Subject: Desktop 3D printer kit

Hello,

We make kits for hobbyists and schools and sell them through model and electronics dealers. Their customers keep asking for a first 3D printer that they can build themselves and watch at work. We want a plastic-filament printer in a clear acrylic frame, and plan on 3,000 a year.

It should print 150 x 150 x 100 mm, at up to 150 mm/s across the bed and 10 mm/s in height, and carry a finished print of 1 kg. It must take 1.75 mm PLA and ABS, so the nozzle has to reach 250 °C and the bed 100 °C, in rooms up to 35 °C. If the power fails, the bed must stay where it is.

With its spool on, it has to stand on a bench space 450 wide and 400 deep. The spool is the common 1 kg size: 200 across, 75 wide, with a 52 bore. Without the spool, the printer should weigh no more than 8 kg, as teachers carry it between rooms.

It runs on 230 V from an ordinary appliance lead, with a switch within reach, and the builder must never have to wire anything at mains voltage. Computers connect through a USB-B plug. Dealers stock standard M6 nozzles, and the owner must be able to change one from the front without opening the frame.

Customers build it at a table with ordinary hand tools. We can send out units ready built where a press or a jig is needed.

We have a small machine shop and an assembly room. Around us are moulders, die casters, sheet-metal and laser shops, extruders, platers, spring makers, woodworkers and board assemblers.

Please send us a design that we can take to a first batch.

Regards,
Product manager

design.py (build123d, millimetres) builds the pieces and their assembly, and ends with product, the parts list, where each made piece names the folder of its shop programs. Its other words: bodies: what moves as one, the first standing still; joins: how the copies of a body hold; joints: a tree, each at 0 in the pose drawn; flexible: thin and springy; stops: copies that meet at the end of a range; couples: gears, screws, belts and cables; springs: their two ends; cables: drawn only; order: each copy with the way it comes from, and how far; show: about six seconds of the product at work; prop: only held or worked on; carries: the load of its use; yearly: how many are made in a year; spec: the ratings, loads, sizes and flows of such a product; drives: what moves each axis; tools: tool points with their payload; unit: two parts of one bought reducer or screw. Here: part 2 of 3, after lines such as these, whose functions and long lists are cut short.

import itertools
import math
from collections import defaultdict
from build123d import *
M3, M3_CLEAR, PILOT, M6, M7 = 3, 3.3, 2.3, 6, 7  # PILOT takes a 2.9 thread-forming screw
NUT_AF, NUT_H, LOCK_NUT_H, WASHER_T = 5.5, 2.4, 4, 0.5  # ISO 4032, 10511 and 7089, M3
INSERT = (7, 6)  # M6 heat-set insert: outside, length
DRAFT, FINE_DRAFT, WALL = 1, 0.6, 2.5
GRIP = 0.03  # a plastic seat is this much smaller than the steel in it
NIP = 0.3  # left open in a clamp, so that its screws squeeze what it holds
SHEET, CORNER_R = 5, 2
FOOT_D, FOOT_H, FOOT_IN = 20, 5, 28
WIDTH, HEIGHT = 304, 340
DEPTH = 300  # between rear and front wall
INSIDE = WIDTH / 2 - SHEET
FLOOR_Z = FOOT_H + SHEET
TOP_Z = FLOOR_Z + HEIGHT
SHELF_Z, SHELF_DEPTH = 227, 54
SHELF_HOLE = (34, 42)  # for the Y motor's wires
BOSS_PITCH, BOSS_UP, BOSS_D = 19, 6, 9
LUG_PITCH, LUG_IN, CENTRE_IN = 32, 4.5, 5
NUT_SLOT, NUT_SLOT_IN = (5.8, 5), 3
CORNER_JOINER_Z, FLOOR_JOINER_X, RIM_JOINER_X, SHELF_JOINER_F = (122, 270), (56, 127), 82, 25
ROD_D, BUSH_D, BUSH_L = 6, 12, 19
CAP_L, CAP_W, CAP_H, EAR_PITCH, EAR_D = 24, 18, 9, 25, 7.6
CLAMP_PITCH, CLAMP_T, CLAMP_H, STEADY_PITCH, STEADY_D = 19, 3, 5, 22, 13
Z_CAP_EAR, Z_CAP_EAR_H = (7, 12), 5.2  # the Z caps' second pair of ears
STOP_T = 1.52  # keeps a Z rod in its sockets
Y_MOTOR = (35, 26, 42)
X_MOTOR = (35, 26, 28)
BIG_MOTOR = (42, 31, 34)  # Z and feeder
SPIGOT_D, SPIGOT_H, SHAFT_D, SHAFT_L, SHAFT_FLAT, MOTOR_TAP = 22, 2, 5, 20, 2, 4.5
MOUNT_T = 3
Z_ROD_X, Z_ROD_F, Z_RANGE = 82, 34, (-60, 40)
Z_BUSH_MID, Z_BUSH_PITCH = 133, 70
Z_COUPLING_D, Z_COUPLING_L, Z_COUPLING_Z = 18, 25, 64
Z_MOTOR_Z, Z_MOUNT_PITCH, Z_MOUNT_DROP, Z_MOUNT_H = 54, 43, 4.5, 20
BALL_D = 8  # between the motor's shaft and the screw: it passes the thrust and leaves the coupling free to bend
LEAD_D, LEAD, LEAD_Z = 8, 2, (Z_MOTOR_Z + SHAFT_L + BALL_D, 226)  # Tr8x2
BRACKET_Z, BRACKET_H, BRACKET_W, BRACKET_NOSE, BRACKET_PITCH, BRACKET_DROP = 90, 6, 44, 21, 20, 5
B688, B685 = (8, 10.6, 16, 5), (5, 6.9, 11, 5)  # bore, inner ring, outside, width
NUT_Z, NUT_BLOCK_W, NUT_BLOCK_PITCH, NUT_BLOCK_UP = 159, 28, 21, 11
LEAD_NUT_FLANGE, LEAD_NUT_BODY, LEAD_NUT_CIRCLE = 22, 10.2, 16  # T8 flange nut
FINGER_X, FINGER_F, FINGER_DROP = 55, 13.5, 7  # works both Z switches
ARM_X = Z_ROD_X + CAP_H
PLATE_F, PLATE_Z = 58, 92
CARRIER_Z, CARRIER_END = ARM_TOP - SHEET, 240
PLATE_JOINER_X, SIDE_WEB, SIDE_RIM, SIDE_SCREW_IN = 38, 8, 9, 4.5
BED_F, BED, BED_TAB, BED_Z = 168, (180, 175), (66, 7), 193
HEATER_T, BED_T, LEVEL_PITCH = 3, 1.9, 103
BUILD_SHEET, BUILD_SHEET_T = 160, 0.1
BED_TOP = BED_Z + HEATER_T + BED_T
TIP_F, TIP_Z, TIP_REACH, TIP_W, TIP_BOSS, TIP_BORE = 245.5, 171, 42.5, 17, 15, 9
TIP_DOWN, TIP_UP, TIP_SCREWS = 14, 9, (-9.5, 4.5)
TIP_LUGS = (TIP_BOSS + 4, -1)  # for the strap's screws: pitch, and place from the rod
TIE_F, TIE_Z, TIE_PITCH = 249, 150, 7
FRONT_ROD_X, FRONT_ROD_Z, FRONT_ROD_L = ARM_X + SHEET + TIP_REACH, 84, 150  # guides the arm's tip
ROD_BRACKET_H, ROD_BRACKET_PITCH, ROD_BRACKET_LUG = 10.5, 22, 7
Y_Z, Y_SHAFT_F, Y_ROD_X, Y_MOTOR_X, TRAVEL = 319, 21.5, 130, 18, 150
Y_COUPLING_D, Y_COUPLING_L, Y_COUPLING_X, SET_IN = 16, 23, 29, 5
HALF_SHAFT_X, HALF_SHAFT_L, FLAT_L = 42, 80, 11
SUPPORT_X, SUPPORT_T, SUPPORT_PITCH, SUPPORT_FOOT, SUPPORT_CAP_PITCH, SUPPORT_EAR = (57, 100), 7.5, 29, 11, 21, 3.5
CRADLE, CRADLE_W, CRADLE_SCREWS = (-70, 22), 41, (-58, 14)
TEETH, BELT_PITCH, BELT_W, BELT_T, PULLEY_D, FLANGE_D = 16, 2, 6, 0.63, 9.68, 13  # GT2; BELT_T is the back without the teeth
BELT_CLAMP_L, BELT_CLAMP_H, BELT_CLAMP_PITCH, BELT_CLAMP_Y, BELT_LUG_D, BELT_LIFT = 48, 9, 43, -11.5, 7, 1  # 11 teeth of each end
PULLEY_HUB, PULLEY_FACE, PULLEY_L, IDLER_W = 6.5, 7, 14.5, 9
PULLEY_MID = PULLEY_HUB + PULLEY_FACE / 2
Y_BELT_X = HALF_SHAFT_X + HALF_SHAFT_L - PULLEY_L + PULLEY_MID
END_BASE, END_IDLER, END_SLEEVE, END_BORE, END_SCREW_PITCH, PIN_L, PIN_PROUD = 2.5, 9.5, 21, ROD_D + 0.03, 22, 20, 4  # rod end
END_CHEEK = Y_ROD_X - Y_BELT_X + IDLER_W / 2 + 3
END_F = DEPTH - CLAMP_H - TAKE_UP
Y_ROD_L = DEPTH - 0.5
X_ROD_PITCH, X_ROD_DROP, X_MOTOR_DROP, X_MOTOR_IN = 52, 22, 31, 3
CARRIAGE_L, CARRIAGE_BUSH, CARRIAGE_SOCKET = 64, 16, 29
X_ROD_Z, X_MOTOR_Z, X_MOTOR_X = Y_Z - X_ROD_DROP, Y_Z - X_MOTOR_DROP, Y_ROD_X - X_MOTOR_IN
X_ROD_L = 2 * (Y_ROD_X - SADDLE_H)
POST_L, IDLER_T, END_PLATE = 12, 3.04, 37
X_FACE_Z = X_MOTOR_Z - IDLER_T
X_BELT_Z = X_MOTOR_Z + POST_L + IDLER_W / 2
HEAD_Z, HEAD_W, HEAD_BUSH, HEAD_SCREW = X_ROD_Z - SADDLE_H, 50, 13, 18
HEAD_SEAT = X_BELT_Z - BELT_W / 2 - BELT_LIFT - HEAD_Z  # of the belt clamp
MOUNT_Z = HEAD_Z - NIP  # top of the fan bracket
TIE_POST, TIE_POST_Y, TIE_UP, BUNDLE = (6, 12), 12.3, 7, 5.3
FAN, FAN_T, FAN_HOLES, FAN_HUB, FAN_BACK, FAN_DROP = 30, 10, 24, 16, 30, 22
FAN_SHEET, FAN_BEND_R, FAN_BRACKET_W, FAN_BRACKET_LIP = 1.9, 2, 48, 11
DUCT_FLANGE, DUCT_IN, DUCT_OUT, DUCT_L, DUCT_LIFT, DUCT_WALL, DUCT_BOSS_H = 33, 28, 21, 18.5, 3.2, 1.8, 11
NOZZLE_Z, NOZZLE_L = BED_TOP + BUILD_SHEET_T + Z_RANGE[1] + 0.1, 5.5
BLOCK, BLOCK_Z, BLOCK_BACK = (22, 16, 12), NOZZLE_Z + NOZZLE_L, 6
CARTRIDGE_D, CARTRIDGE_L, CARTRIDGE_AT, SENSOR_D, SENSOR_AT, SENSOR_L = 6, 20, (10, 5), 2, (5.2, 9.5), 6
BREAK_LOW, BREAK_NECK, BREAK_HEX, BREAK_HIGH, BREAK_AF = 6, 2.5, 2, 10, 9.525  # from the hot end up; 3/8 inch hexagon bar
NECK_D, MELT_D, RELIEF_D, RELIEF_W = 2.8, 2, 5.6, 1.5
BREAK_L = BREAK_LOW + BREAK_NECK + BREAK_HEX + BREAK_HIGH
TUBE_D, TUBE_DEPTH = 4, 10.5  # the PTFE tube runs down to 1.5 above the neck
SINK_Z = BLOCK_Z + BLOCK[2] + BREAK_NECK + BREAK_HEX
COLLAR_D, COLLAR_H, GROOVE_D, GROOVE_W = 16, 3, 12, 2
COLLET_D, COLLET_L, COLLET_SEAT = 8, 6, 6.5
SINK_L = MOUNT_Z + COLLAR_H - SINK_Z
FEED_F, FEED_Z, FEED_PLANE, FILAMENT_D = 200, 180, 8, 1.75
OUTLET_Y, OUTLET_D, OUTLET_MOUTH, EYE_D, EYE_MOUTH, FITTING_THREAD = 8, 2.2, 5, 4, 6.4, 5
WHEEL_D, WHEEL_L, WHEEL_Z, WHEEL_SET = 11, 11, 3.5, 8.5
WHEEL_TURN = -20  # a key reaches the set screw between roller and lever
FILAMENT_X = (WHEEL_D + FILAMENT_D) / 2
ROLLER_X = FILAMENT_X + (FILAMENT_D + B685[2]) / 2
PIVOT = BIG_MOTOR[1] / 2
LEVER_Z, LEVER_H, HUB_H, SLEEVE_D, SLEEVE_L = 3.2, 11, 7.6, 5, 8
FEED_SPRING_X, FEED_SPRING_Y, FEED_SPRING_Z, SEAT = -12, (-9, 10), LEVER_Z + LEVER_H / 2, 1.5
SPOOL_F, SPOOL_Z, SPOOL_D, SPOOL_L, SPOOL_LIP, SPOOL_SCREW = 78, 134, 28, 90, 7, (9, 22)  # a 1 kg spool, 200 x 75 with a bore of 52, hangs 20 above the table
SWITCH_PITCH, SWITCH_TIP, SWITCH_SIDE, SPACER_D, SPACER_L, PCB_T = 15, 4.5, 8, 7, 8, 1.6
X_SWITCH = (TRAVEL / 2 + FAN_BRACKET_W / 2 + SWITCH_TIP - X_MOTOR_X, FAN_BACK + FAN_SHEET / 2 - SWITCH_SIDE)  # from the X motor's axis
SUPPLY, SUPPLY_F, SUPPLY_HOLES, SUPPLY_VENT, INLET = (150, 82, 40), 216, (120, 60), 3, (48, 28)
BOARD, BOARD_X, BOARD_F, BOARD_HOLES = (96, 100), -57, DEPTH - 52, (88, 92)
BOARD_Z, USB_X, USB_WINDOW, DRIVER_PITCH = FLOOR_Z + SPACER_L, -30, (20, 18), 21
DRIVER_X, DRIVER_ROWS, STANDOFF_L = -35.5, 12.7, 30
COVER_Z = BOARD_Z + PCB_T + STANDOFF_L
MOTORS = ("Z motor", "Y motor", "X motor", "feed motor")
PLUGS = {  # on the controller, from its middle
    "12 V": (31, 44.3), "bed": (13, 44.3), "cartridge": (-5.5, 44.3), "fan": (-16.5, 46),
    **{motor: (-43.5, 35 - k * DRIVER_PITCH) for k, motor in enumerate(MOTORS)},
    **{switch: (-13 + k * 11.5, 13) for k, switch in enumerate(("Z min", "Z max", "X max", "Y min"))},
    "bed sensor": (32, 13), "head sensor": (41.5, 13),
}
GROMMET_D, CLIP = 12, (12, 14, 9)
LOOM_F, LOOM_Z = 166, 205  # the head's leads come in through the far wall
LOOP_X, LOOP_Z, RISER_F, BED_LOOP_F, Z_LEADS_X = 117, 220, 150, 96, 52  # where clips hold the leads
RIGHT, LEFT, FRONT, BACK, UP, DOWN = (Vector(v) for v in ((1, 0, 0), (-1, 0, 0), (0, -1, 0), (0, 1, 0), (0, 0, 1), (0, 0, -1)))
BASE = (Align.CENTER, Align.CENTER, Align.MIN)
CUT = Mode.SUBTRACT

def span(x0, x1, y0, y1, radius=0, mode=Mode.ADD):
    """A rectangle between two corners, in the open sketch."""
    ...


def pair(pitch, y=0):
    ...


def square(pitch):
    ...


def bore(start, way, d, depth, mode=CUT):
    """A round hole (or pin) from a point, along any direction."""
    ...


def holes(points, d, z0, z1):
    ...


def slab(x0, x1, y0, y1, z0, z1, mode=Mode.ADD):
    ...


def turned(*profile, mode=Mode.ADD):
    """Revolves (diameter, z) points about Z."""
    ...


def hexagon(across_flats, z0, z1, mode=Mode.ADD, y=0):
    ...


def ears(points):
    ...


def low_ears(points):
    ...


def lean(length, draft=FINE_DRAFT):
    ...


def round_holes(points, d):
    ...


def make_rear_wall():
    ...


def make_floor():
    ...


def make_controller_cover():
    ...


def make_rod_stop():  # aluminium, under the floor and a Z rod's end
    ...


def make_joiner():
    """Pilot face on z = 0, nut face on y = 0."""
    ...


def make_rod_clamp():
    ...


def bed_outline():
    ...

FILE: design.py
def make_heat_break():
    """Its hexagon is tightened against the heat sink; the nozzle locks the block on its M6 end."""
    neck, seat = BREAK_LOW + BREAK_NECK, BREAK_L - BREAK_HIGH
    with BuildPart() as tube:
        turned((0, 0), (M6 - 1, 0), (M6, 0.5), (M6, BREAK_LOW), (NECK_D, BREAK_LOW), (NECK_D, neck), (0, neck))
        hexagon(BREAK_AF, neck, seat)
        turned((0, seat), (RELIEF_D, seat), (RELIEF_D, seat + RELIEF_W), (M7, seat + RELIEF_W), (M7, BREAK_L - 0.5), (M7 - 1, BREAK_L), (0, BREAK_L))
        holes([(0, 0)], MELT_D, 0, BREAK_L)
        holes([(0, 0)], TUBE_D + 0.1, BREAK_L, BREAK_L - TUBE_DEPTH)
    return tube.part


def make_heater_block():
    length, width, height = BLOCK
    with BuildPart() as block:
        slab(-BLOCK_BACK, length - BLOCK_BACK, -width / 2, width / 2, 0, height)
        holes([(0, 0)], M6, 0, height)
        bore((CARTRIDGE_AT[0], -width / 2, CARTRIDGE_AT[1]), BACK, CARTRIDGE_D + 0.03, width)
        bore((SENSOR_AT[0], -width / 2, SENSOR_AT[1]), BACK, SENSOR_D + 0.1, SENSOR_L)
        holes([(CARTRIDGE_AT[0], 0)], M3, height, CARTRIDGE_AT[1])
    return block.part


def make_feed_wheel():  # knurled below the set screw
    with BuildPart() as wheel:
        Cylinder(WHEEL_D / 2, WHEEL_L, align=BASE)
        chamfer(wheel.edges().filter_by(GeomType.CIRCLE), 0.3)
        holes([(0, 0)], SHAFT_D + 0.03, 0, WHEEL_L)
        bore((0, 0, WHEEL_SET), RIGHT, M3, WHEEL_D)
    return wheel.part


def make_fan_bracket():  # clamps the heat sink's groove and carries the fan
    side, outer = FAN_BRACKET_W / 2, FAN_BEND_R + FAN_SHEET
    with BuildPart() as bracket:
        with BuildSketch(Plane.YZ) as section:
            span(-FAN_BRACKET_LIP - 2 * outer, FAN_BACK + FAN_SHEET, 0, -FAN_DROP - FAN, outer)
            span(-FAN_BRACKET_LIP - 2 * outer, FAN_BACK, -FAN_SHEET, -FAN_DROP - FAN, FAN_BEND_R, CUT)
            span(-FAN_BRACKET_LIP, FAN_BACK + FAN_SHEET, 0, -FAN_DROP - FAN / 2 - 3, mode=Mode.INTERSECT)
        extrude(amount=side, both=True)
        with BuildSketch():
            with Locations((0, -FAN_BRACKET_LIP / 2)):
                SlotCenterToCenter(FAN_BRACKET_LIP, GROOVE_D + 0.2, rotation=90)
            with Locations(*pair(2 * HEAD_SCREW), *pair(2 * HEAD_BUSH, (X_ROD_PITCH - EAR_PITCH) / 2)):  # its screws, and the points of two cap screws
                Circle(M3_CLEAR / 2)
        extrude(amount=-FAN_SHEET, mode=CUT)
        with BuildSketch(Plane.XZ.offset(-FAN_BACK)):
            with Locations((0, -FAN_DROP)):
                Circle(DUCT_IN / 2)
                with Locations(*square(FAN_HOLES)):
                    Circle(M3_CLEAR / 2)
        extrude(amount=-FAN_SHEET, mode=CUT)
    return bracket.part


def make_controller():
    with BuildPart() as board:
        with BuildSketch():
            Rectangle(*BOARD)
            with GridLocations(*BOARD_HOLES, 2, 2):
                Circle(1.6, mode=CUT)
        extrude(amount=PCB_T)
    return board.part


# ---------------------------------------------------------------- bought pieces

def make_screw(kind, length):
    with BuildPart() as screw:
        if kind == "ISO4026":
            turned((0, -length), (2.3, -length), (M3, 0.36 - length), (M3, 0), (0, 0))
            hexagon(1.5, -1.5, 0, CUT)
        elif kind == "TAPPING":
            turned((0, -length), (0.6, -length), (2.9, 2.3 - length), (2.9, 0), (5.5, 0), (5.5, 1.4), (3.6, 2.4), (0, 2.4))
            slab(-1.4, 1.4, -0.35, 0.35, 1.2, 2.4, CUT)
            slab(-0.35, 0.35, -1.4, 1.4, 1.2, 2.4, CUT)
        else:
            head = ((5.5, 0), (5.5, 2.7), (5, 3), (0, 3)) if kind == "ISO4762" else ((5.7, 0), (5.7, 0.25), (5.2, 0.66), (2.6, 1.65), (0, 1.65))
            turned((0, -length), (2.3, -length), (M3, 0.36 - length), (M3, 0), *head)
            hexagon(*((2.5, 1.35, 3) if kind == "ISO4762" else (2, 0.6, 1.65)), CUT)
    return screw.part


def make_nut():
    with BuildPart() as nut:
        hexagon(NUT_AF, 0, NUT_H)
        holes([(0, 0)], M3, 0, NUT_H)
    return nut.part


def make_lock_nut():
    with BuildPart() as nut:
        hexagon(NUT_AF, 0, NUT_H)
        turned((0, NUT_H), (5.2, NUT_H), (4.4, LOCK_NUT_H), (0, LOCK_NUT_H))
        holes([(0, 0)], M3, 0, LOCK_NUT_H)
    return nut.part


def make_standoff(length):
    with BuildPart() as post:
        hexagon(NUT_AF, 0, length)
        holes([(0, 0)], M3, 0, length)
    return post.part


def make_ball():
    with BuildPart() as ball:
        Sphere(BALL_D / 2)
    return ball.part


def make_insert():
    with BuildPart() as insert:
        turned((M6, 0), (INSERT[0], 0), (INSERT[0], -INSERT[1]), (M6, -INSERT[1]))
    return insert.part


def make_grommet():
    bore_d, lip_d, lip = GROMMET_D - 3, GROMMET_D + 3, 1.5
    with BuildPart() as grommet:
        turned((bore_d, -lip), (lip_d, -lip), (lip_d, 0), (GROMMET_D, 0), (GROMMET_D, SHEET), (lip_d, SHEET), (lip_d, SHEET + lip), (bore_d, SHEET + lip))
    return grommet.part


def make_cable_clip():
    """Leads run along X, under a hook that is lifted to let them in."""
    length, width, height = CLIP
    with BuildPart() as clip:
        slab(-length / 2, length / 2, -width / 2, width / 2, 0, 1)
        with BuildSketch(Plane.YZ):
            span(-width / 2, width / 2, 0, height + 1.2, 2)
            span(1.2 - width / 2, width / 2 - 1.2, 1, height, 0.8, CUT)
            span(0, width, 1, 1.8, mode=CUT)
        extrude(amount=3, both=True)
    return clip.part


def make_loom_tie():
    """Round the head carriage's post and the leads beside it."""
    with BuildPart() as tie:
        with BuildSketch():
            span(-WALL - 0.8, BUNDLE + 0.8, -TIE_POST[0] / 2 - 0.8, TIE_POST[0] / 2 + 0.8, 0.8)
            span(-WALL + lean(TIE_UP), BUNDLE, lean(TIE_UP) - TIE_POST[0] / 2, TIE_POST[0] / 2 - lean(TIE_UP), mode=CUT)
        extrude(amount=2.5)
    return tie.part


def make_ring(inside, outside, length):
    with BuildPart() as ring:
        turned((inside, 0), (outside, 0), (outside, length), (inside, length))
    return ring.part


def make_bushing():
    """LM6UU, about its middle."""
    with BuildPart() as bush:
        turned((ROD_D + 0.03, -BUSH_L / 2), (BUSH_D, -BUSH_L / 2), (BUSH_D, BUSH_L / 2), (ROD_D + 0.03, BUSH_L / 2))
        for z in (-6.7, 5.6):
            turned((11.5, z), (13, z), (13, z + 1.1), (11.5, z + 1.1), mode=CUT)
    return bush.part


def make_stepper(face, pitch, length):
    """Case with its stator; the mounting face is z = 0."""
    with BuildPart() as motor:
        for z0, z1, corner in ((0, -8, 2.5), (-8, 8 - length, 4), (8 - length, -length, 2.5)):
            with BuildSketch(Plane.XY.offset(z0)) as section:
                Rectangle(face, face)
                chamfer(section.vertices(), corner)
                fillet(section.vertices(), 2)
            extrude(amount=z1 - z0)
        Cylinder(SPIGOT_D / 2, SPIGOT_H, align=BASE)
        holes([(0, 0)], SHAFT_D + 0.06, SPIGOT_H, -length)
        holes([(0, 0)], face * 0.6 + 0.4, -7.9, 7.9 - length)
        holes(square(pitch), M3, 0, -MOTOR_TAP)
        holes(square(pitch), 5.6, -length, 1.6 - length)
        for x, y in square(pitch):
            bore((x, y, 1.6 - length), DOWN, 4.8, 1.5, Mode.ADD)  # tie screws' heads
        slab(-4, 4, -face / 2 - 1.5, -face / 2, 1.5 - length, 6.5 - length)  # lead outlet
    return motor.part


def make_rotor(face, pitch, length, tail=0):
    with BuildPart() as rotor:
        bore((0, 0, -length - tail), UP, SHAFT_D, length + tail + SHAFT_L, Mode.ADD)
        bore((0, 0, -8), DOWN, face * 0.6, length - 16, Mode.ADD)
        slab(SHAFT_FLAT, SHAFT_D, -SHAFT_D, SHAFT_D, SHAFT_L - 15, SHAFT_L, CUT)
        if tail:
            slab(SHAFT_FLAT, SHAFT_D, -SHAFT_D, SHAFT_D, -length - tail, -length - 4, CUT)
    return rotor.part


def make_lead_screw():
    """The thread is drawn as rings"""
    length = LEAD_Z[1] - LEAD_Z[0]
    crests = [p for z in range(0, length, LEAD) for p in ((LEAD_D - LEAD, z + 0.3), (LEAD_D, z + 0.6), (LEAD_D, z + 1.4), (LEAD_D - LEAD, z + 1.7))]
    with BuildPart() as screw:
        turned((0, 0), (LEAD_D - LEAD, 0), *crests, (LEAD_D - LEAD, length), (0, length))
    return screw.part


def make_lead_nut():
    with BuildPart() as nut:
        turned((LEAD_D + 0.1, -1.5), (LEAD_NUT_BODY, -1.5), (LEAD_NUT_BODY, 0), (LEAD_NUT_FLANGE, 0), (LEAD_NUT_FLANGE, 3.5), (LEAD_NUT_BODY, 3.5), (LEAD_NUT_BODY, 13.5), (LEAD_D + 0.1, 13.5))
        with PolarLocations(LEAD_NUT_CIRCLE / 2, 4):
            Cylinder(M3 / 2, 8, mode=CUT)
    return nut.part


def make_z_coupling():
    """Its helical cut is drawn as rings"""
    step = 7
    with BuildPart() as coupling:
        turned((SHAFT_D + 0.03, 0), (Z_COUPLING_D, 0), (Z_COUPLING_D, Z_COUPLING_L), (LEAD_D + 0.03, Z_COUPLING_L), (LEAD_D + 0.03, step), (SHAFT_D + 0.03, step))
        chamfer(coupling.edges().filter_by(GeomType.CIRCLE).group_by(SortBy.RADIUS)[-1], 0.5)
        for z in range(8, 18, 2):
            turned((12, z), (20, z), (20, z + 0.6), (12, z + 0.6), mode=CUT)
        for z in (4, Z_COUPLING_L - 4):
            bore((0, 0, z), RIGHT, M3, Z_COUPLING_D)
            bore((0, 0, z), BACK, M3, Z_COUPLING_D)
    return coupling.part


def toothed(z0, z1):
    with BuildSketch(Plane.XY.offset(z0)) as grooves:
        with PolarLocations(PULLEY_D / 2 - 0.15, TEETH):
            Circle(0.6)
    extrude(grooves.sketch, z1 - z0, mode=CUT)


def make_pulley():
    top = PULLEY_HUB + PULLEY_FACE
    with BuildPart() as pulley:
        turned((SHAFT_D + 0.03, 0), (FLANGE_D, 0), (FLANGE_D, PULLEY_HUB), (PULLEY_D, PULLEY_HUB), (PULLEY_D, top), (FLANGE_D, top), (FLANGE_D, PULLEY_L), (SHAFT_D + 0.03, PULLEY_L))
        toothed(PULLEY_HUB, top)
        bore((0, 0, PULLEY_HUB / 2), RIGHT, M3, FLANGE_D)
    return pulley.part


def make_idler():
    face, side = PULLEY_FACE / 2, IDLER_W / 2 - 0.3
    with BuildPart() as idler:
        turned((5.05, -side), (FLANGE_D, -side), (FLANGE_D, -face), (PULLEY_D, -face), (PULLEY_D, face), (FLANGE_D, face), (FLANGE_D, side), (5.05, side))
        toothed(-face, face)
    return idler.part


def make_idler_hub():
    """The inner ring of the idler's own bearing."""
    with BuildPart() as hub:
        turned((M3 + 0.03, -IDLER_W / 2), (5, -IDLER_W / 2), (5, IDLER_W / 2), (M3 + 0.03, IDLER_W / 2))
    return hub.part


def make_belt(centres):
    """Drawn as a closed band without teeth; it is cut from the reel, and its two ends lie in a belt clamp"""
    with BuildPart() as belt:
        with BuildSketch():
            SlotCenterToCenter(centres, PULLEY_D + 2 * BELT_T)
            SlotCenterToCenter(centres, PULLEY_D, mode=CUT)
        extrude(amount=BELT_W / 2, both=True)
    return belt.part


def make_switch():
    """Endstop module: board, microswitch and three-pin header. The plunger, toward +y, is drawn at its switching point, 1 proud of the case"""
    with BuildPart() as module:
        slab(-12, 4, -SWITCH_PITCH - 4, 3.5, 0, PCB_T)
        slab(-SWITCH_SIDE - 3.3, -SWITCH_SIDE + 3.3, -9, 3.5, PCB_T, PCB_T + 6)
        slab(-SWITCH_SIDE - 1.5, -SWITCH_SIDE + 1.5, 3.5, SWITCH_TIP, PCB_T + 2, PCB_T + 5)
        slab(-SWITCH_SIDE - 3.8, -SWITCH_SIDE + 3.8, -SWITCH_PITCH - 3.5, -SWITCH_PITCH + 2, PCB_T, PCB_T + 4)
        holes([(0, 0), (0, -SWITCH_PITCH)], 3.2, 0, PCB_T)
    return module.part


def make_fan():
    with BuildPart() as fan:
        with BuildSketch():
            RectangleRounded(FAN, FAN, 3)
            round_holes(square(FAN_HOLES), M3_CLEAR)
            Circle(FAN / 2 - 1, mode=CUT)
            Circle(FAN_HUB / 2)
        extrude(amount=FAN_T)
        with PolarLocations((FAN_HUB + FAN - 2) / 4, 7), Locations(Location((0, 0, FAN_T / 2), (40, 0, 0))):
            Box((FAN - FAN_HUB) / 2, 6, 0.8)
    return fan.part


def make_nozzle():
    top = NOZZLE_L + BLOCK[2] - BREAK_LOW
    with BuildPart() as nozzle:
        turned((0, 0), (1, 0), (5, 2), (M6, 2), (M6, top), (0, top))
        hexagon(7, 2, 5)
        turned((0, 0), (0.4, 0), (0.4, 0.8), (MELT_D, 2), (MELT_D, 20), (0, 20), mode=CUT)
    return nozzle.part


def make_fitting():
    """Push-in fitting PC4-M6."""
    with BuildPart() as fitting:
        hexagon(10, 0, 6)
        turned((0, -FITTING_THREAD), (M6, -FITTING_THREAD), (M6, 1), (9.6, 1), (9.6, 10), (7, 10), (7, 12), (9, 12), (9, 13), (0, 13))
        holes([(0, 0)], TUBE_D + 0.2, 13, 0)
        holes([(0, 0)], OUTLET_D, 0, -FITTING_THREAD)
    return fitting.part


def make_collet():
    """Push-in cartridge, pressed in to its rim (z = 0); the tube passes right through it."""
    with BuildPart() as collet:
        turned((0, -COLLET_L), (COLLET_D + GRIP, -COLLET_L), (COLLET_D + GRIP, 0), (9, 0), (9, 0.6), (6, 0.6), (6, 2.4), (8, 2.4), (8, 3.4), (0, 3.4))
        holes([(0, 0)], TUBE_D + 0.2, 3.4, -COLLET_L)
    return collet.part


def make_driver():
    """A4988 module with its heat sink, plugged into two 8-way socket strips."""
    with BuildPart() as driver:
        for x, _ in pair(DRIVER_ROWS):
            slab(x - 1.25, x + 1.25, -10.1, 10.1, 0, 11)
        slab(-7.6, 7.6, -10.1, 10.1, 11, 11 + PCB_T)
        slab(-2.5, 2.5, -1, 4, 11 + PCB_T, 13.5)
        slab(-4.5, 4.5, -3, 6, 13.5, 18.5)
        for x in (-3, -1, 1, 3):
            slab(x - 0.5, x + 0.5, -3, 6, 15, 18.5, CUT)
    return driver.part


def make_build_sheet():
    with BuildPart() as sheet:
        Box(BUILD_SHEET, BUILD_SHEET, BUILD_SHEET_T, align=BASE)
    return sheet.part


def make_bed_heater():
    with BuildPart() as heater:
        extrude(bed_outline(), HEATER_T)
        for x, _ in pair(24):
            slab(x - 4, x + 4, -3, 3, -1, 0)  # solder pads
    return heater.part


def make_supply():
    length, width, height = SUPPLY
    with BuildPart() as supply:
        slab(-length, 0, -width / 2, width / 2, 0, height)
        slab(0, SHEET + 1, -INLET[0] / 2, INLET[0] / 2, (height - INLET[1]) / 2, (height + INLET[1]) / 2)
        slab(-10, SHEET + 1, -21, 3, 12, 28, CUT)  # IEC 60320 C14 inlet
        for y, z in ((-16, 18), (-9, 22), (-2, 18)):
            slab(-10, 2, y - 1, y + 1, z - 2, z + 2)
        slab(SHEET + 1, SHEET + 4, 10, 20, 11, 29)  # rocker
        for way, x, z in itertools.product((-1, 1), range(40 - length, -14, 6), (12, 20, 28)):  # the lid is shut; the vents are in the sides
            bore((x, way * width / 2, z), FRONT * way, SUPPLY_VENT, 1.5)
        slab(-length + 6, -length + 30, width / 2, width / 2 + 8, 8, 20)  # 12 V terminals
        holes([(x - length / 2, y) for x, _ in pair(SUPPLY_HOLES[0]) for y, _ in pair(SUPPLY_HOLES[1])], M3, 0, 5)
    return supply.part


def make_foot():
    with BuildPart() as foot:
        turned((0, 0), (FOOT_D, 0), (16.8, -FOOT_H), (0, -FOOT_H))
    return foot.part


def make_cable_tie():
    """Through the arm (x from -SHEET to 0), with its tail left long."""
    with BuildPart() as tie:
        with BuildSketch(Plane.XZ):
            span(-SHEET - 1, 1, -TIE_PITCH / 2 - 0.5, TIE_PITCH / 2 + 0.5, 0.8)
            span(-SHEET, 0, -TIE_PITCH / 2 + 0.5, TIE_PITCH / 2 - 0.5, mode=CUT)
        extrude(amount=1.25, both=True)
        slab(0, 5, -2.5, 2.5, TIE_PITCH / 2 - 2.5, TIE_PITCH / 2 + 2.5)
        with BuildSketch(Plane.XY.offset(TIE_PITCH / 2)):
            Polygon((5, -1.8), (34, -1.8), (44, -0.7), (44, 0.7), (34, 1.8), (5, 1.8), align=None)
        extrude(amount=1)
    return tie.part


def make_pin(d, length):
    with BuildPart() as pin:
        Cylinder(d / 2, length, align=BASE)
    return pin.part


def make_dowel():
    with BuildPart() as dowel:
        Cylinder(M3 / 2, PIN_L, align=BASE)
        chamfer(dowel.edges().filter_by(GeomType.CIRCLE), 0.3)
    return dowel.part


# ---------------------------------------------------------------- layout: where each copy goes, in the order of assembly

PLACES, BODIES, HOLES, JOINS = defaultdict(list), defaultdict(list), defaultdict(set), []


def at(x, forward, z, up=UP, along=None):
    """A place in the machine: the piece's Z points up, and its X along."""
    return Location(Plane((x, -forward, z), x_dir=along or (BACK if abs(up.X) else RIGHT), z_dir=up))


def axis_of(place, way=UP):
    return (place * Pos(way)).position - place.position


FLIP, TO_FRONT, TO_BACK, TO_RIGHT = Rot(180, 0, 0), Rot(90, 0, 0), Rot(-90, 0, 0), Rot(0, 90, 0)
PANELS = {
    "Rear wall": at(0, -SHEET, 0, FRONT), "Front wall": at(0, DEPTH, 0, FRONT),
    "Near wall": at(-INSIDE, 0, 0, LEFT, FRONT), "Far wall": at(INSIDE + SHEET, 0, 0, LEFT, FRONT),
    "Floor": at(0, 0, FOOT_H), "Top rim": at(0, 0, TOP_Z), "Shelf": at(0, 0, SHELF_Z),
    "Arm": at(-ARM_X, 0, 0, LEFT, FRONT), "Carriage plate": at(0, PLATE_F, 0, FRONT), "Carrier plate": at(0, 0, CARRIER_Z),
    "Controller cover": at(BOARD_X, BOARD_F, COVER_Z),
}


def drill(panel, place):
    point = (PANELS[panel].inverse() * place).position
    HOLES[panel].add((round(point.X, 3), round(point.Y, 3)))


class Unit:
    """Pieces that are put together aside, and belong to one body unless they name another."""

    def __init__(self, name, body="frame"):
        self.name, self.body, self.steps = name, body, []

    def copy(self, piece, place, body=None):
        PLACES[piece].append(place)
        BODIES[body or self.body].append(name := f"{piece}-{len(PLACES[piece])}")
        return name

    def step(self, names, way=UP, travel=40, **how):
        self.steps.append({"put": list(names), **(how or {"from": [round(v, 3) for v in way], "travel": travel})})

    def put(self, piece, place=None, way=UP, travel=40, body=None, **how):
        self.step([name := self.copy(piece, place or PANELS[piece], body)], way, travel, **how)
        return name

    def put_all(self, piece, places, way, travel=30, body=None):
        self.step(names := [self.copy(piece, p, body) for p in places], way, travel)
        return names

    def put_unit(self, pieces, place, way, travel=40):
        """A bought unit's fixed and moving part: (piece, body) each."""
        self.step(names := [self.copy(piece, place, body) for piece, body in pieces], way, travel)
        return names

    def take(self, unit, way=UP, travel=60, **how):
        self.steps.append({"group": unit.name, "steps": unit.steps})
        self.step(["@" + unit.name], way, travel, **how)

    def screws(self, piece, heads, through=None, nuts=None, body=None, nut="Nut"):
        """Screws with their heads at these places, all one way round; nuts, if any, so far below the heads."""
        for head in heads if through else ():
            drill(through, head)
        self.put_all(piece, heads, axis_of(heads[0]), SCREWS[piece][1] + 1, body)
        if nuts:
            self.put_all(nut, [head * Pos(0, 0, -nuts) * FLIP for head in heads], -axis_of(heads[0]), 8, body)

    def joiners(self, panel, places):
        """Joiners, their nuts, and the screws through the panel on their nut face."""
        self.put_all("Joiner", places, axis_of(places[0], BACK))
        for place in places:
            self.put_all("Nut", [place * Pos(x, NUT_SLOT_IN + 0.05, BOSS_UP) * TO_BACK * Rot(0, 0, 90) for x, _ in pair(BOSS_PITCH)], -axis_of(place), 12)
        self.screws("Cap screw M3x12", [place * Pos(x, -SHEET, BOSS_UP) * TO_FRONT for place in places for x, _ in pair(BOSS_PITCH)], panel)

    def pilot_screws(self, panel, places):
        """The screws through the panel on these joiners' pilot face."""
        self.screws("Plastic screw 13", [place * Pos(x, y, -SHEET) * FLIP for place in places for x, y in pair(LUG_PITCH, LUG_IN)], panel)

    def bushings(self, seats, cap="Bearing cap"):
        """A bushing in each saddle, and its cap."""
        way = axis_of(seats[0])
        bushes = self.put_all("Bushing", [seat * TO_RIGHT for seat in seats], way)
        caps = self.put_all(cap, [seat * Pos(0, 0, NIP) for seat in seats], way)
        JOINS.extend([*two, "clamp"] for two in zip(bushes, caps))
        screw, points, height = ("Plastic screw 13", low_ears, NIP + Z_CAP_EAR_H) if cap == "Z cap" else ("Plastic screw 19", ears, CAP_H)
        self.screws(screw, [seat * Pos(x, y, height) for seat in seats for x, y in points([(0, 0)])])

    def belt_clamp(self, seat, body):
        """Over a belt's two ends; the seat's Z points into the carriage."""
        back = seat * Pos(0, 0, -BELT_CLAMP_H)
        name = self.put("Belt clamp", back, -axis_of(seat), 12, body)
        self.screws("Plastic screw 19", [back * Pos(x, y) * FLIP for x, y in pair(BELT_CLAMP_PITCH, BELT_CLAMP_Y)], body=body)
        return name

    def set_screw(self, piece, hub, z, radius=SHAFT_FLAT, body=None):
        self.screws(piece, [hub * Pos(radius + SCREWS[piece][1], 0, z) * TO_RIGHT], body=body)

    def clip(self, on, place):
        """A self-adhesive cable clip"""
        JOINS.append([self.put("Cable clip", place, axis_of(place), 12), on + "-1", "glue"])

    def switch(self, place, panel=None):
        """An endstop module on two spacers, on a panel's inner face or on a tapped plate; place is at the hole behind the plunger."""
        feet = [place, place * Pos(0, -SWITCH_PITCH)]
        self.put_all("Spacer", feet, axis_of(place))
        name = self.put("Switch", place * Pos(0, 0, SPACER_L), axis_of(place), 12)
        if panel:
            self.screws("Button screw M3x20", [foot * Pos(0, 0, -SHEET) * FLIP for foot in feet], panel, SHEET + SPACER_L + PCB_T, nut="Lock nut")
        else:
            self.screws("Button screw M3x14", [foot * Pos(0, 0, SPACER_L + PCB_T) for foot in feet])
        return name


def joiner(x, forward, z, pilot_in, nut_in):
    """In the corner of two panels; pilot_in and nut_in point away from the panels on its two faces."""
    return at(x, forward, z, pilot_in, nut_in.cross(pilot_in))


SCREWS = {  # set screws, and machine screws on bed, bridge and head that have no lock nut, take threadlocker, kept off the acrylic
    **{f"Cap screw M3x{n}": ("ISO4762", n) for n in (6, 10, 12, 20)},
    **{f"Button screw M3x{n}": ("ISO7380", n) for n in (6, 8, 12, 14, 20, 30)},
    **{f"Set screw M3x{n}": ("ISO4026", n) for n in (3, 4, 5)},
    **{f"Plastic screw {int(n)}": ("TAPPING", n) for n in (6.5, 9.5, 13, 19, 22)},
}
SIDES = ((-1, LEFT), (1, RIGHT))

rear_corners = {s: [joiner(s * INSIDE, 0, z, -out, FRONT) for z in CORNER_JOINER_Z] for s, out in SIDES}
front_corners = {s: [joiner(s * INSIDE, DEPTH, z, -out, BACK) for z in CORNER_JOINER_Z] for s, out in SIDES}
floor_rear = [joiner(s * x, 0, FLOOR_Z, FRONT, UP) for s, _ in SIDES for x in FLOOR_JOINER_X]
floor_front = [joiner(s * FLOOR_JOINER_X[1], DEPTH, FLOOR_Z, BACK, UP) for s, _ in SIDES]
shelf_rear = [joiner(s * RIM_JOINER_X, 0, SHELF_Z, FRONT, DOWN) for s, _ in SIDES]
shelf_side = {s: joiner(s * INSIDE, SHELF_JOINER_F, SHELF_Z, -out, DOWN) for s, out in SIDES}
rim_rear = [joiner(s * RIM_JOINER_X, 0, TOP_Z, FRONT, DOWN) for s, _ in SIDES]
rim_front = [joiner(s * RIM_JOINER_X, DEPTH, TOP_Z, BACK, DOWN) for s, _ in SIDES]

# Floor, with the supply and the controller
machine = Unit("machine")
machine.put("Floor")
machine.joiners("Floor", floor_rear + floor_front)
lower_clamps = [at(s * Z_ROD_X, Z_ROD_F, FLOOR_Z, UP, FRONT) for s, _ in SIDES]
z_clamps = machine.put_all("Rod clamp", lower_clamps, UP)
machine.put_all("Rod stop", [c * Pos(0, 0, -SHEET - STOP_T) for c in lower_clamps], DOWN)
machine.screws("Button screw M3x12", [c * Pos(x, y, -SHEET - STOP_T) * FLIP for c in lower_clamps for x, y in pair(CLAMP_PITCH)], "Floor", STOP_T + SHEET + CLAMP_T)
machine.put("Supply", at(INSIDE, SUPPLY_F, FLOOR_Z))
machine.screws("Button screw M3x8", [at(INSIDE - SUPPLY[0] / 2 + x, SUPPLY_F + f, FOOT_H, DOWN) for x, _ in pair(SUPPLY_HOLES[0]) for f, _ in pair(SUPPLY_HOLES[1])], "Floor")
board_feet = [at(BOARD_X + x, BOARD_F + f, FLOOR_Z) for x, _ in pair(BOARD_HOLES[0]) for f, _ in pair(BOARD_HOLES[1])]
machine.put_all("Spacer", board_feet, UP)
board = Unit("controller")
board.put("Controller", on_board := at(BOARD_X, BOARD_F, BOARD_Z))
drivers = board.put_all("Driver", [on_board * Pos(DRIVER_X + DRIVER_ROWS / 2, PLUGS[motor][1], PCB_T) for motor in MOTORS], UP)
JOINS += [[driver, "Controller-1", "solder"] for driver in drivers]  # its socket strips
machine.take(board)
machine.screws("Button screw M3x20", [foot * Pos(0, 0, -SHEET) * FLIP for foot in board_feet], "Floor")
machine.put_all("Cover post", [foot * Pos(0, 0, SPACER_L + PCB_T) for foot in board_feet], UP)
machine.put("Controller cover")
machine.screws("Button screw M3x12", [foot * Pos(0, 0, COVER_Z + SHEET - FLOOR_Z) for foot in board_feet], "Controller cover")
for x, f, along in ((20, BED_LOOP_F, RIGHT), (Z_LEADS_X, 72, FRONT), (SHELF_HOLE[0], 60, FRONT)):
    machine.clip("Floor", at(x, f, FLOOR_Z, UP, along))
feet = machine.put_all("Foot", [at(s * (WIDTH / 2 - FOOT_IN), f, FOOT_H) for s, _ in SIDES for f in (FOOT_IN, DEPTH - FOOT_IN)], DOWN)
JOINS += [[foot, "Floor-1", "glue"] for foot in feet]

# Rear wall with the Y drive. The shaft line is built aside, so that it places its own supports; their screws have play in the wall.
rear = Unit("rear wall")
rear.put("Rear wall")
rear.joiners("Rear wall", rear_corners[-1] + rear_corners[1])
y_drive, y_face = Unit("Y drive"), at(Y_MOTOR_X, Y_SHAFT_F, Y_Z, RIGHT, UP)
y_drive.put("Y motor cradle", y_face)
y_drive.step([y_drive.copy("Y motor", y_face * Rot(0, 0, -90)), y_drive.copy("Y rotor", y_face * Rot(0, 0, 90), "y rotor")], LEFT, 90)
y_drive.screws("Cap screw M3x6", [y_face * Pos(x, y, MOUNT_T) for x, y in square(Y_MOTOR[1])])
supports = {s: [at(s * x, 0, Y_Z, FRONT, UP) for x in SUPPORT_X] for s, _ in SIDES}

for s, out in SIDES:
    on_shaft = lambda x: at(s * x, Y_SHAFT_F, Y_Z, out, FRONT)
    y_drive.put("Y coupling", on_shaft(Y_COUPLING_X), out, 15, "y rotor")
    y_drive.set_screw("Set screw M3x5", on_shaft(Y_COUPLING_X), SET_IN, body="y rotor")
    journal = Unit(f"half shaft {s}", "y rotor")  # it stands on the anvil for its bearings, so that the motor takes none of the push
    half_shaft = journal.put("Half shaft", on_shaft(HALF_SHAFT_X), out)
    bearings = [journal.put_unit([("Shaft bearing", "frame"), ("Shaft bearing ring", "y rotor")], on_shaft(x - B685[3] / 2), out, HALF_SHAFT_L) for x in SUPPORT_X]
    JOINS += [[ring, half_shaft, "press"] for _, ring in bearings]  # an h6 push fit without interference
    y_drive.take(journal, out, 15)
    y_drive.set_screw("Set screw M3x5", on_shaft(Y_COUPLING_X), Y_COUPLING_L - SET_IN, body="y rotor")
    y_drive.put_all("Shaft support", supports[s], BACK)
    caps = y_drive.put_all("Support cap", [p * Pos(0, 0, Y_SHAFT_F + NIP) for p in supports[s]], FRONT)
    JOINS += [[outer, cap, "clamp"] for (outer, _), cap in zip(bearings, caps)]
    y_drive.screws("Plastic screw 13", [p * Pos(x, y, Y_SHAFT_F + SUPPORT_EAR) for p in supports[s] for x, y in pair(SUPPORT_CAP_PITCH)])
    y_drive.put("Pulley", on_shaft(Y_BELT_X - PULLEY_MID), out, 20, "y rotor")
    y_drive.set_screw("Set screw M3x4", on_shaft(Y_BELT_X - PULLEY_MID), PULLEY_HUB / 2, body="y rotor")
rear.take(y_drive, FRONT)
for z in CRADLE_SCREWS:
    rear.screws("Button screw M3x12", [at(Y_MOTOR_X + z, -SHEET, Y_Z + dz, BACK) for dz, _ in pair(Y_MOTOR[1])], "Rear wall", SHEET + MOUNT_T - lean(z) + 0.02)
rear.screws("Plastic screw 13", [p * Pos(x, y, -SHEET) * FLIP for p in supports[-1] + supports[1] for x, y in pair(SUPPORT_PITCH)], "Rear wall")

# Z drive on the rear wall. The screw and its bearing go first; the coupling then places the motor's mount, which is screwed last.
on_screw, z_face = lambda z: at(0, Z_ROD_F, z, UP, LEFT), at(0, Z_ROD_F, Z_MOTOR_Z)
rear.put("Screw bracket", at(0, 0, BRACKET_Z), FRONT, 20)
rear.screws("Plastic screw 13", [at(x, -SHEET, BRACKET_Z - BRACKET_DROP, BACK) for x, _ in pair(BRACKET_PITCH)], "Rear wall")
rear.put_unit([("Screw bearing", "frame"), ("Screw bearing ring", "z rotor")], on_screw(BRACKET_Z + BRACKET_H - B688[3]), UP, 10)
rear.put("Lead screw", on_screw(LEAD_Z[0]), body="z rotor", path=[[0, 0, 25], [0, -40, 0]])
JOINS += [["Screw bearing-1", "Screw bracket-1", "press"]]
JOINS += [["Screw bearing ring-1", "Lead screw-1", "press"]]  # it only steadies the screw, and is a push fit on the crests
z_drive = Unit("Z drive")
z_drive.put("Z motor mount", z_face)
z_drive.step([z_drive.copy("Big motor", z_face), z_drive.copy("Big rotor", on_screw(Z_MOTOR_Z), "z rotor")], DOWN)
z_drive.screws("Cap screw M3x6", [z_face * Pos(x, y, MOUNT_T) for x, y in square(BIG_MOTOR[1])])
z_drive.put("Z coupling", on_screw(Z_COUPLING_Z), UP, 15, "z rotor")
z_drive.set_screw("Set screw M3x5", on_screw(Z_COUPLING_Z), 4, body="z rotor")
z_drive.set_screw("Set screw M3x5", on_screw(Z_COUPLING_Z) * Rot(0, 0, 90), 4, SHAFT_D / 2, "z rotor")
z_drive.put("Thrust ball", on_screw(LEAD_Z[0] - BALL_D / 2), UP, 20, "z rotor")
rear.take(z_drive, path=[[0, 0, -12], [0, -60, 0]])
for turn in (0, 90):
    rear.set_screw("Set screw M3x5", on_screw(Z_COUPLING_Z) * Rot(0, 0, turn), Z_COUPLING_L - 4, LEAD_D / 2, "z rotor")
rear.screws("Plastic screw 13", [at(x, -SHEET, Z_MOTOR_Z - Z_MOUNT_DROP, BACK) for x, _ in pair(Z_MOUNT_PITCH)], "Rear wall")
z_max = rear.switch(at(FINGER_X + SWITCH_SIDE, 0, NUT_Z - FINGER_DROP + Z_RANGE[0] - SWITCH_TIP, FRONT), "Rear wall")
machine.take(rear)
machine.pilot_screws("Rear wall", floor_rear)

# Bed stage
stage = Unit("bed stage", "bed")
stage.put("Carriage plate")
plate_joiners = [joiner(s * PLATE_JOINER_X, PLATE_F + SHEET, CARRIER_Z, DOWN, FRONT) for s, _ in SIDES]
stage.joiners("Carriage plate", plate_joiners)
nut_block = Unit("nut block", "bed")
nut_block.put("Nut block", at(0, 0, NUT_Z))
nut_block.put("Lead nut", at(0, Z_ROD_F, NUT_Z + MOUNT_T))
nut_block.screws("Button screw M3x6", [at(0, Z_ROD_F + f, NUT_Z, DOWN) for f, _ in pair(LEAD_NUT_CIRCLE)])
stage.take(nut_block, BACK)
stage.screws("Plastic screw 13", [at(x, PLATE_F + SHEET, NUT_Z + NUT_BLOCK_UP, FRONT) for x, _ in pair(NUT_BLOCK_PITCH)], "Carriage plate")
level_joiners, rod_brackets = [], defaultdict(list)
for s, out in SIDES:
    web = at(s * (Z_ROD_X - SIDE_WEB), Z_ROD_F, Z_BUSH_MID, out, UP * s)
    seats = [web * Pos(x, y, SIDE_WEB) for x, y in pair(Z_BUSH_PITCH)]
    stage.put("Side bracket", web, BACK)
    stage.screws("Plastic screw 13", [web * Pos(x, PLATE_F + SHEET - Z_ROD_F, -SIDE_SCREW_IN) * TO_BACK for x, _ in pair(Z_BUSH_PITCH)], "Carriage plate")
    stage.bushings(seats, "Z cap")
    arm = Unit(f"arm {s}", "bed")
    arm.put("Arm", at(-ARM_X if s < 0 else ARM_X + SHEET, 0, 0, LEFT, FRONT))
    level_joiners += (two := [joiner(s * ARM_X, BED_F + f, CARRIER_Z, DOWN, -out) for f, _ in pair(LEVEL_PITCH)])
    arm.joiners("Arm", two)
    guide, on_rod = Unit(f"front guide {s}"), lambda z: at(s * FRONT_ROD_X, TIP_F, z)
    tip = guide.put("Tip bracket", at(s * (ARM_X + SHEET), TIP_F, TIP_Z, UP, FRONT * s), body="bed")
    JOINS += [[guide.put("Bushing", on_rod(TIP_Z + TIP_UP + 1 - BUSH_L / 2), UP, 25, "bed"), tip, "press"]]
    guide.put("Tip strap", strap := at(s * FRONT_ROD_X, TIP_F, TIP_Z + TIP_UP + 1, UP, FRONT * s), body="bed")
    guide.screws("Plastic screw 9", [strap * Pos(x, y, STOP_T) for x, y in pair(*TIP_LUGS)], body="bed")
    rod = guide.put("Front rod", on_rod(FRONT_ROD_Z), UP, FRONT_ROD_L)
    for z, up in ((FRONT_ROD_Z - WALL, UP), (FRONT_ROD_Z + FRONT_ROD_L + WALL, DOWN)):
        rod_brackets[s].append(bracket := at(s * INSIDE, TIP_F, z, up, out.cross(up)))
        JOINS += [[rod, guide.put("Rod bracket", bracket, -up, 12), "press"]]
    arm.take(guide, out)
    arm.screws("Plastic screw 13", [at(s * ARM_X, TIP_F, TIP_Z + z, -out) for z in TIP_SCREWS], "Arm")
    stage.take(arm, out)
    stage.screws("Plastic screw 22", [seat * Pos(x, y, CAP_H + SHEET) for seat in seats for x, y in ears([(0, 0)])], "Arm")
stage.put("Cable tie", at(-ARM_X, TIE_F, TIE_Z), in_place="tied")
JOINS += [["Cable tie-1", "Arm-1", "tie"]]
levels = [p * Pos(0, CENTRE_IN) * FLIP for p in level_joiners]
stage.put_all("Lock nut", [p * FLIP for p in levels], UP)
stage.put("Carrier plate")
stage.clip("Carrier plate", at(20, BED_LOOP_F, CARRIER_Z, DOWN))
stage.pilot_screws("Carrier plate", plate_joiners + level_joiners)
stage.put_all("Level spring", [p * Pos(0, 0, SHEET) for p in levels], UP)
heater = Unit("heater", "bed")
heater.put("Bed heater", at(0, BED_F, BED_Z))
heater.put("Thermistor", at(0, BED_F + 3, BED_Z - SENSOR_D / 2, BACK), DOWN)
heater.put("Bed plate", at(0, BED_F, BED_Z + HEATER_T))
heater.put("Build sheet", at(0, BED_F, BED_TOP))
JOINS += [["Thermistor-1", "Bed heater-1", "glue"], ["Bed plate-1", "Bed heater-1", "glue"]]  # thermal cement; transfer tape for 150 C, with aluminium on both sides
JOINS += [["Build sheet-1", "Bed plate-1", "glue"]]  # it peels off to be renewed
stage.take(heater)
stage.screws("Button screw M3x30", [p * Pos(0, 0, BED_TOP - CARRIER_Z) for p in levels], "Carrier plate")  # they level the bed and set the nozzle's gap
machine.take(stage, path=[[0, 0, 75], [0, -300, 0]])
z_min = machine.switch(at(FINGER_X - SWITCH_SIDE, 0, NUT_Z + MOUNT_T + Z_RANGE[1] + SWITCH_TIP, FRONT, LEFT), "Rear wall")
z_rods = machine.put_all("Z rod", [at(s * Z_ROD_X, Z_ROD_F, FOOT_H) for s, _ in SIDES], UP, 350)

# Shelf
shelf = Unit("shelf")
shelf.put("Shelf")
shelf.put("Grommet", at(*SHELF_HOLE, SHELF_Z), UP, 10)
shelf.joiners("Shelf", shelf_rear + list(shelf_side.values()))
upper_clamps = [at(s * Z_ROD_X, Z_ROD_F, SHELF_Z, DOWN, FRONT) for s, _ in SIDES]
z_clamps += shelf.put_all("Rod clamp", upper_clamps, DOWN)
shelf.put("Screw steady", steady := at(0, Z_ROD_F, SHELF_Z, DOWN, FRONT), DOWN)
shelf.screws("Button screw M3x12", [c * Pos(x, y, CLAMP_T) for c, pitch in zip((*upper_clamps, steady), (CLAMP_PITCH, CLAMP_PITCH, STEADY_PITCH)) for x, y in pair(pitch)], "Shelf", CLAMP_T + SHEET)
machine.take(shelf, path=[[0, 0, 14], [0, -80, 0]])
machine.pilot_screws("Rear wall", shelf_rear)
JOINS += [[rod, clamp, "press"] for rod, clamp in zip(z_rods * 2, z_clamps)]

# Front wall
front = Unit("front wall")
front.put("Front wall")
front.joiners("Front wall", front_corners[-1] + front_corners[1])
machine.take(front, FRONT)
machine.pilot_screws("Front wall", floor_front)

# Head
head, on_head = Unit("head", "head"), lambda z, x=0, y=0: at(x, BED_F - y, z)
head.put("Head carriage", on_head(HEAD_Z))
head.bushings([on_head(X_ROD_Z, x, y) for x, _ in pair(2 * HEAD_BUSH) for y, _ in pair(X_ROD_PITCH)])
hot = Unit("hot end", "head")
hot.put("Heat sink", on_head(SINK_Z))
hot.put("Tube collet", on_head(SINK_Z + SINK_L))
hot.put("Heat break", on_head(BLOCK_Z + BLOCK[2] - BREAK_LOW), DOWN)
melter = Unit("heater block", "head")
melter.put("Heater block", block := on_head(BLOCK_Z))
melter.put("Cartridge", block * Pos(CARTRIDGE_AT[0], BLOCK[1] / 2, CARTRIDGE_AT[1]) * TO_FRONT, FRONT)
melter.screws("Set screw M3x4", [block * Pos(CARTRIDGE_AT[0], 0, CARTRIDGE_AT[1] + CARTRIDGE_D / 2 + 4)])
melter.put("Thermistor", block * Pos(SENSOR_AT[0], SENSOR_L - BLOCK[1] / 2, SENSOR_AT[1]) * TO_FRONT, FRONT)
hot.take(melter, DOWN)
hot.put("Nozzle", on_head(NOZZLE_Z), DOWN)
cooler = Unit("cooler", "head")
cooler.put("Fan bracket", on_head(MOUNT_Z))
cooler.put("Fan duct", on_head(MOUNT_Z - FAN_DROP, 0, FAN_BACK) * TO_FRONT, FRONT)
cooler.put("Fan", fan := on_head(MOUNT_Z - FAN_DROP, 0, FAN_BACK + FAN_SHEET) * TO_BACK, BACK)
cooler.screws("Plastic screw 22", [fan * Pos(x, y, FAN_T) for x, y in square(FAN_HOLES)])
hot.take(cooler, BACK)
head.take(hot, DOWN)
head.screws("Plastic screw 9", [on_head(MOUNT_Z - FAN_SHEET, x) * FLIP for x, _ in pair(2 * HEAD_SCREW)])
head.put("Loom tie", on_head(HEAD_Z + TIE_UP, HEAD_W / 2, TIE_POST_Y), in_place="tied")
JOINS += [["Loom tie-1", "Head carriage-1", "tie"], ["Tube collet-1", "Heat sink-1", "press"]]
JOINS += [["Thermistor-2", "Heater block-1", "glue"]]  # high-temperature ceramic cement

# Bridge
bridge = Unit("bridge", "bridge")
bridge.take(head)
x_rods = bridge.put_all("X rod", [at(-X_ROD_L / 2, BED_F + f, X_ROD_Z, RIGHT) for f, _ in pair(X_ROD_PITCH)], LEFT, X_ROD_L)
webs = {s: at(s * (Y_ROD_X - BUSH_D / 2), BED_F, Y_Z, out, BACK * s) for s, out in SIDES}
for s, out in SIDES:
    end, x_face = Unit(f"end carriage {s}", "bridge"), at(s * X_MOTOR_X, BED_F, X_FACE_Z)
    carriage = end.put("End carriage", webs[s])
    heads = [x_face * Pos(x, y, IDLER_T + MOUNT_T - 0.1) for x, y in square(X_MOTOR[1])]
    if s > 0:
        x_drive = Unit("X drive", "x rotor")
        x_drive.put_unit([("X motor", "bridge"), ("X rotor", "x rotor")], x_face, UP)
        x_drive.put("Switch plate", x_face, body="bridge")
        x_drive.put("Pulley", hub := at(X_MOTOR_X, BED_F, X_BELT_Z - PULLEY_MID))
        x_drive.set_screw("Set screw M3x4", hub, PULLEY_HUB / 2)
        end.take(x_drive, DOWN)
        end.screws("Cap screw M3x10", heads)
        x_max = end.switch(at(X_MOTOR_X + X_SWITCH[0], BED_F - X_SWITCH[1], X_FACE_Z, DOWN, FRONT))
        end.clip("X motor", at(LOOP_X, BED_F, X_FACE_Z - X_MOTOR[2], DOWN, FRONT))
    else:
        plate, post = Unit("idler plate", "bridge"), x_face * Pos(0, 0, IDLER_T)
        plate.put("Idler plate", x_face)
        plate.put("Idler post", post)
        plate.put("Washer", x_face * FLIP, DOWN)
        plate.screws("Button screw M3x8", [x_face * Pos(0, 0, -WASHER_T) * FLIP])  # reached from below, to tension the belt
        plate.put_unit([("Idler hub", "bridge"), ("Idler", "x idler")], post * Pos(0, 0, POST_L + IDLER_W / 2), UP)
        plate.screws("Button screw M3x14", [post * Pos(0, 0, POST_L + IDLER_W)])
        end.take(plate, DOWN)
        end.screws("Button screw M3x12", heads, nuts=MOUNT_T - 0.1 + IDLER_T, nut="Lock nut")
    end.bushings([webs[s] * Pos(x, y, BUSH_D / 2) for x, y in pair(2 * CARRIAGE_BUSH)])
    bridge.take(end, out)
    JOINS += [[rod, carriage, "press"] for rod in x_rods]
bridge.put("X belt", at(0, BED_F, X_BELT_Z), in_place="threaded")
x_clamp = bridge.belt_clamp(at(0, BED_F, HEAD_Z + HEAD_SEAT, DOWN, LEFT), "head")

# Gantry: bridge and Y rods are put together on the bench, each rod pressed between its two clamps, and lowered between the walls
gantry = Unit("gantry")
gantry.take(bridge)
y_clamps = {"Rear wall": [at(s * Y_ROD_X, 0, Y_Z, FRONT, UP) for s, _ in SIDES], "Front wall": [at(s * Y_ROD_X, DEPTH, Y_Z, BACK, UP) for s, _ in SIDES]}
rod_ends = [at(s * Y_ROD_X, END_F, Y_Z, BACK, -out) for s, out in SIDES]
y_rods = gantry.put_all("Y rod", [at(s * Y_ROD_X, (DEPTH - Y_ROD_L) / 2, Y_Z, FRONT) for s, _ in SIDES], FRONT, DEPTH)
for k, seat in enumerate(rod_ends, 1):
    tensioner = Unit(f"rod end {k}")
    rod_end = tensioner.put("Rod end", seat)
    tensioner.put_unit([("Idler hub", "frame"), ("Idler", f"y idler {k}")], at(math.copysign(Y_BELT_X, seat.position.X), END_F - END_IDLER, Y_Z, RIGHT), BACK)
    pin = tensioner.put("Idler pin", seat * Pos(END_CHEEK + PIN_PROUD - PIN_L, 0, END_IDLER) * TO_RIGHT, axis_of(seat, RIGHT), PIN_L)  # it stands out to be gripped
    JOINS += [[pin, rod_end, "press"]]
    gantry.take(tensioner, FRONT)
for clamps in y_clamps.values():
    JOINS += [[*two, "press"] for two in zip(y_rods, gantry.put_all("Rod clamp", clamps, -axis_of(clamps[0]), 10))]
machine.take(gantry, UP, 120)
for wall, clamps in y_clamps.items():
    for clamp in clamps:
        machine.screws("Button screw M3x12", [clamp * Pos(x, y, CLAMP_T) for x, y in pair(CLAMP_PITCH)], wall, SHEET + CLAMP_T)
Y_BELT_L, y_belt_clamps = END_F - END_IDLER - Y_SHAFT_F, []
for s, out in SIDES:
    machine.put("Y belt", at(s * Y_BELT_X, Y_SHAFT_F + Y_BELT_L / 2, Y_Z, RIGHT), in_place="threaded")
    y_belt_clamps.append(machine.belt_clamp(webs[s] * Pos(0, 0, -WALL), "bridge"))
machine.screws("Plastic screw 22", [seat * Pos(Y_ROD_X - Y_BELT_X, y, END_F - DEPTH - SHEET) * FLIP for seat in rod_ends for y, _ in pair(END_SCREW_PITCH)], "Front wall")

# Side walls, feeder and top rim
far, feeder = Unit("far wall"), at(INSIDE + SHEET, FEED_F, FEED_Z, RIGHT)
far.put("Far wall")
far.put("Grommet", at(INSIDE, LOOM_F, LOOM_Z, RIGHT), RIGHT, 10)
for place in (at(INSIDE, BED_F, LOOP_Z, LEFT, FRONT), *(at(INSIDE, f, 60, LEFT, UP) for f in (RISER_F, LOOM_F)), at(WIDTH / 2, FEED_F - FILAMENT_X, TOP_Z - 15, RIGHT, UP)):
    far.clip("Far wall", place)
y_min = far.switch(at(INSIDE, BED_F - TRAVEL / 2 - CARRIAGE_L / 2 - SWITCH_TIP, X_MOTOR_Z + MOUNT_T / 2 - SWITCH_SIDE, LEFT, DOWN), "Far wall")
far.put("Spool holder", holder := at(INSIDE + SHEET, SPOOL_F, SPOOL_Z, UP, FRONT), RIGHT)
flange = MOUNT_T - lean(SPOOL_SCREW[1] - 3, DRAFT)
far.screws("Button screw M3x12", [holder * Pos(x, flange, SPOOL_SCREW[1]) * TO_BACK for x, _ in pair(2 * SPOOL_SCREW[0])], "Far wall", SHEET + flange)
far.step([far.copy("Big motor", feeder * Pos(0, 0, -SHEET)), far.copy("Big rotor", feeder * Pos(0, 0, -SHEET) * Rot(0, 0, WHEEL_TURN), "feed")], LEFT)
far.put("Feeder base", feeder, RIGHT)
far.screws("Button screw M3x12", [feeder * Pos(x, y, MOUNT_T) for x, y in square(2 * PIVOT) if (x, y) != (PIVOT, -PIVOT)], "Far wall")
far.put("Feed wheel", wheel := feeder * Pos(0, 0, WHEEL_Z) * Rot(0, 0, WHEEL_TURN), RIGHT, body="feed")
far.set_screw("Set screw M3x3", wheel, WHEEL_SET, body="feed")
lever, pivot, roller = Unit("lever", "lever"), feeder * Pos(PIVOT, -PIVOT, MOUNT_T), feeder * Pos(ROLLER_X, 0, FEED_PLANE - B685[3] / 2)
lever.put("Feeder lever", feeder * Pos(0, 0, LEVER_Z))
pinch = lever.put_unit([("Shaft bearing", "roller"), ("Shaft bearing ring", "lever")], roller, RIGHT)
lever.screws("Plastic screw 6", [roller * Pos(0, 0, B685[3])])
far.put("Pivot sleeve", pivot, RIGHT)
far.take(lever, RIGHT)
far.put("Washer", pivot * Pos(0, 0, SLEEVE_L), RIGHT)
far.screws("Cap screw M3x20", [pivot * Pos(0, 0, SLEEVE_L + WASHER_T)], "Far wall")
far.put("Feeder spring", spring := feeder * Pos(FEED_SPRING_X, FEED_SPRING_Y[0], FEED_SPRING_Z) * TO_BACK, RIGHT)
far.put("Insert", outlet := feeder * Pos(FILAMENT_X, BIG_MOTOR[0] / 2, FEED_PLANE) * TO_BACK)
far.put("Tube fitting", outlet)
far.put("Filament", outlet * Pos(0, 0, -70), UP, 80)
JOINS += [[pinch[1], "Feeder lever-1", "press"]]
JOINS += [["Insert-1", "Feeder base-1", "press"]]  # knurled, and melted in
machine.take(far, RIGHT)
machine.pilot_screws("Far wall", rear_corners[1] + front_corners[1] + [shelf_side[1]])
machine.put("Near wall", way=LEFT)
machine.pilot_screws("Near wall", rear_corners[-1] + front_corners[-1] + [shelf_side[-1]])
for s, wall in ((1, "Far wall"), (-1, "Near wall")):  # each is tightened with the bed run up to it, so that the bed places the rod
    machine.screws("Plastic screw 13", [p * Pos(x, SHEET, ROD_BRACKET_LUG / 2) * TO_BACK for p in rod_brackets[s] for x, _ in pair(ROD_BRACKET_PITCH)], wall)
top = Unit("top rim")
top.put("Top rim")
top.joiners("Top rim", rim_rear + rim_front)
machine.take(top)
machine.pilot_screws("Rear wall", rim_rear)
machine.pilot_screws("Front wall", rim_front)


def copies(piece, shape):
    return [place * shape for place in PLACES[piece]]


if __name__ == "__main__":
    assembly = Compound(children=[
        PLACES["Floor"][0] * make_floor(),  # Floor-1
        *copies("Joiner", make_joiner()),  # Joiner
        *copies("Nut", make_nut()),  # Nut
        *copies("Cap screw M3x12", make_screw(*SCREWS["Cap screw M3x12"])),  # Cap screw M3x12
        *copies("Rod clamp", make_rod_clamp()),  # Rod clamp
        *copies("Rod stop", make_rod_stop()),  # Rod stop
        *copies("Button screw M3x12", make_screw(*SCREWS["Button screw M3x12"])),  # Button screw M3x12
        PLACES["Supply"][0] * make_supply(),  # Supply-1
        *copies("Button screw M3x8", make_screw(*SCREWS["Button screw M3x8"])),  # Button screw M3x8
        *copies("Spacer", make_ring(3.2, SPACER_D, SPACER_L)),  # Spacer
        PLACES["Controller"][0] * make_controller(),  # Controller-1
        *copies("Driver", make_driver()),  # Driver
        *copies("Cover post", make_standoff(STANDOFF_L)),  # Cover post
        PLACES["Controller cover"][0] * make_controller_cover(),  # Controller cover-1
        *copies("Button screw M3x20", make_screw(*SCREWS["Button screw M3x20"])),  # Button screw M3x20
        *copies("Lock nut", make_lock_nut()),  # Lock nut
        *copies("Cable clip", make_cable_clip()),  # Cable clip
        *copies("Foot", make_foot()),  # Foot
        PLACES["Rear wall"][0] * make_rear_wall(),  # Rear wall-1
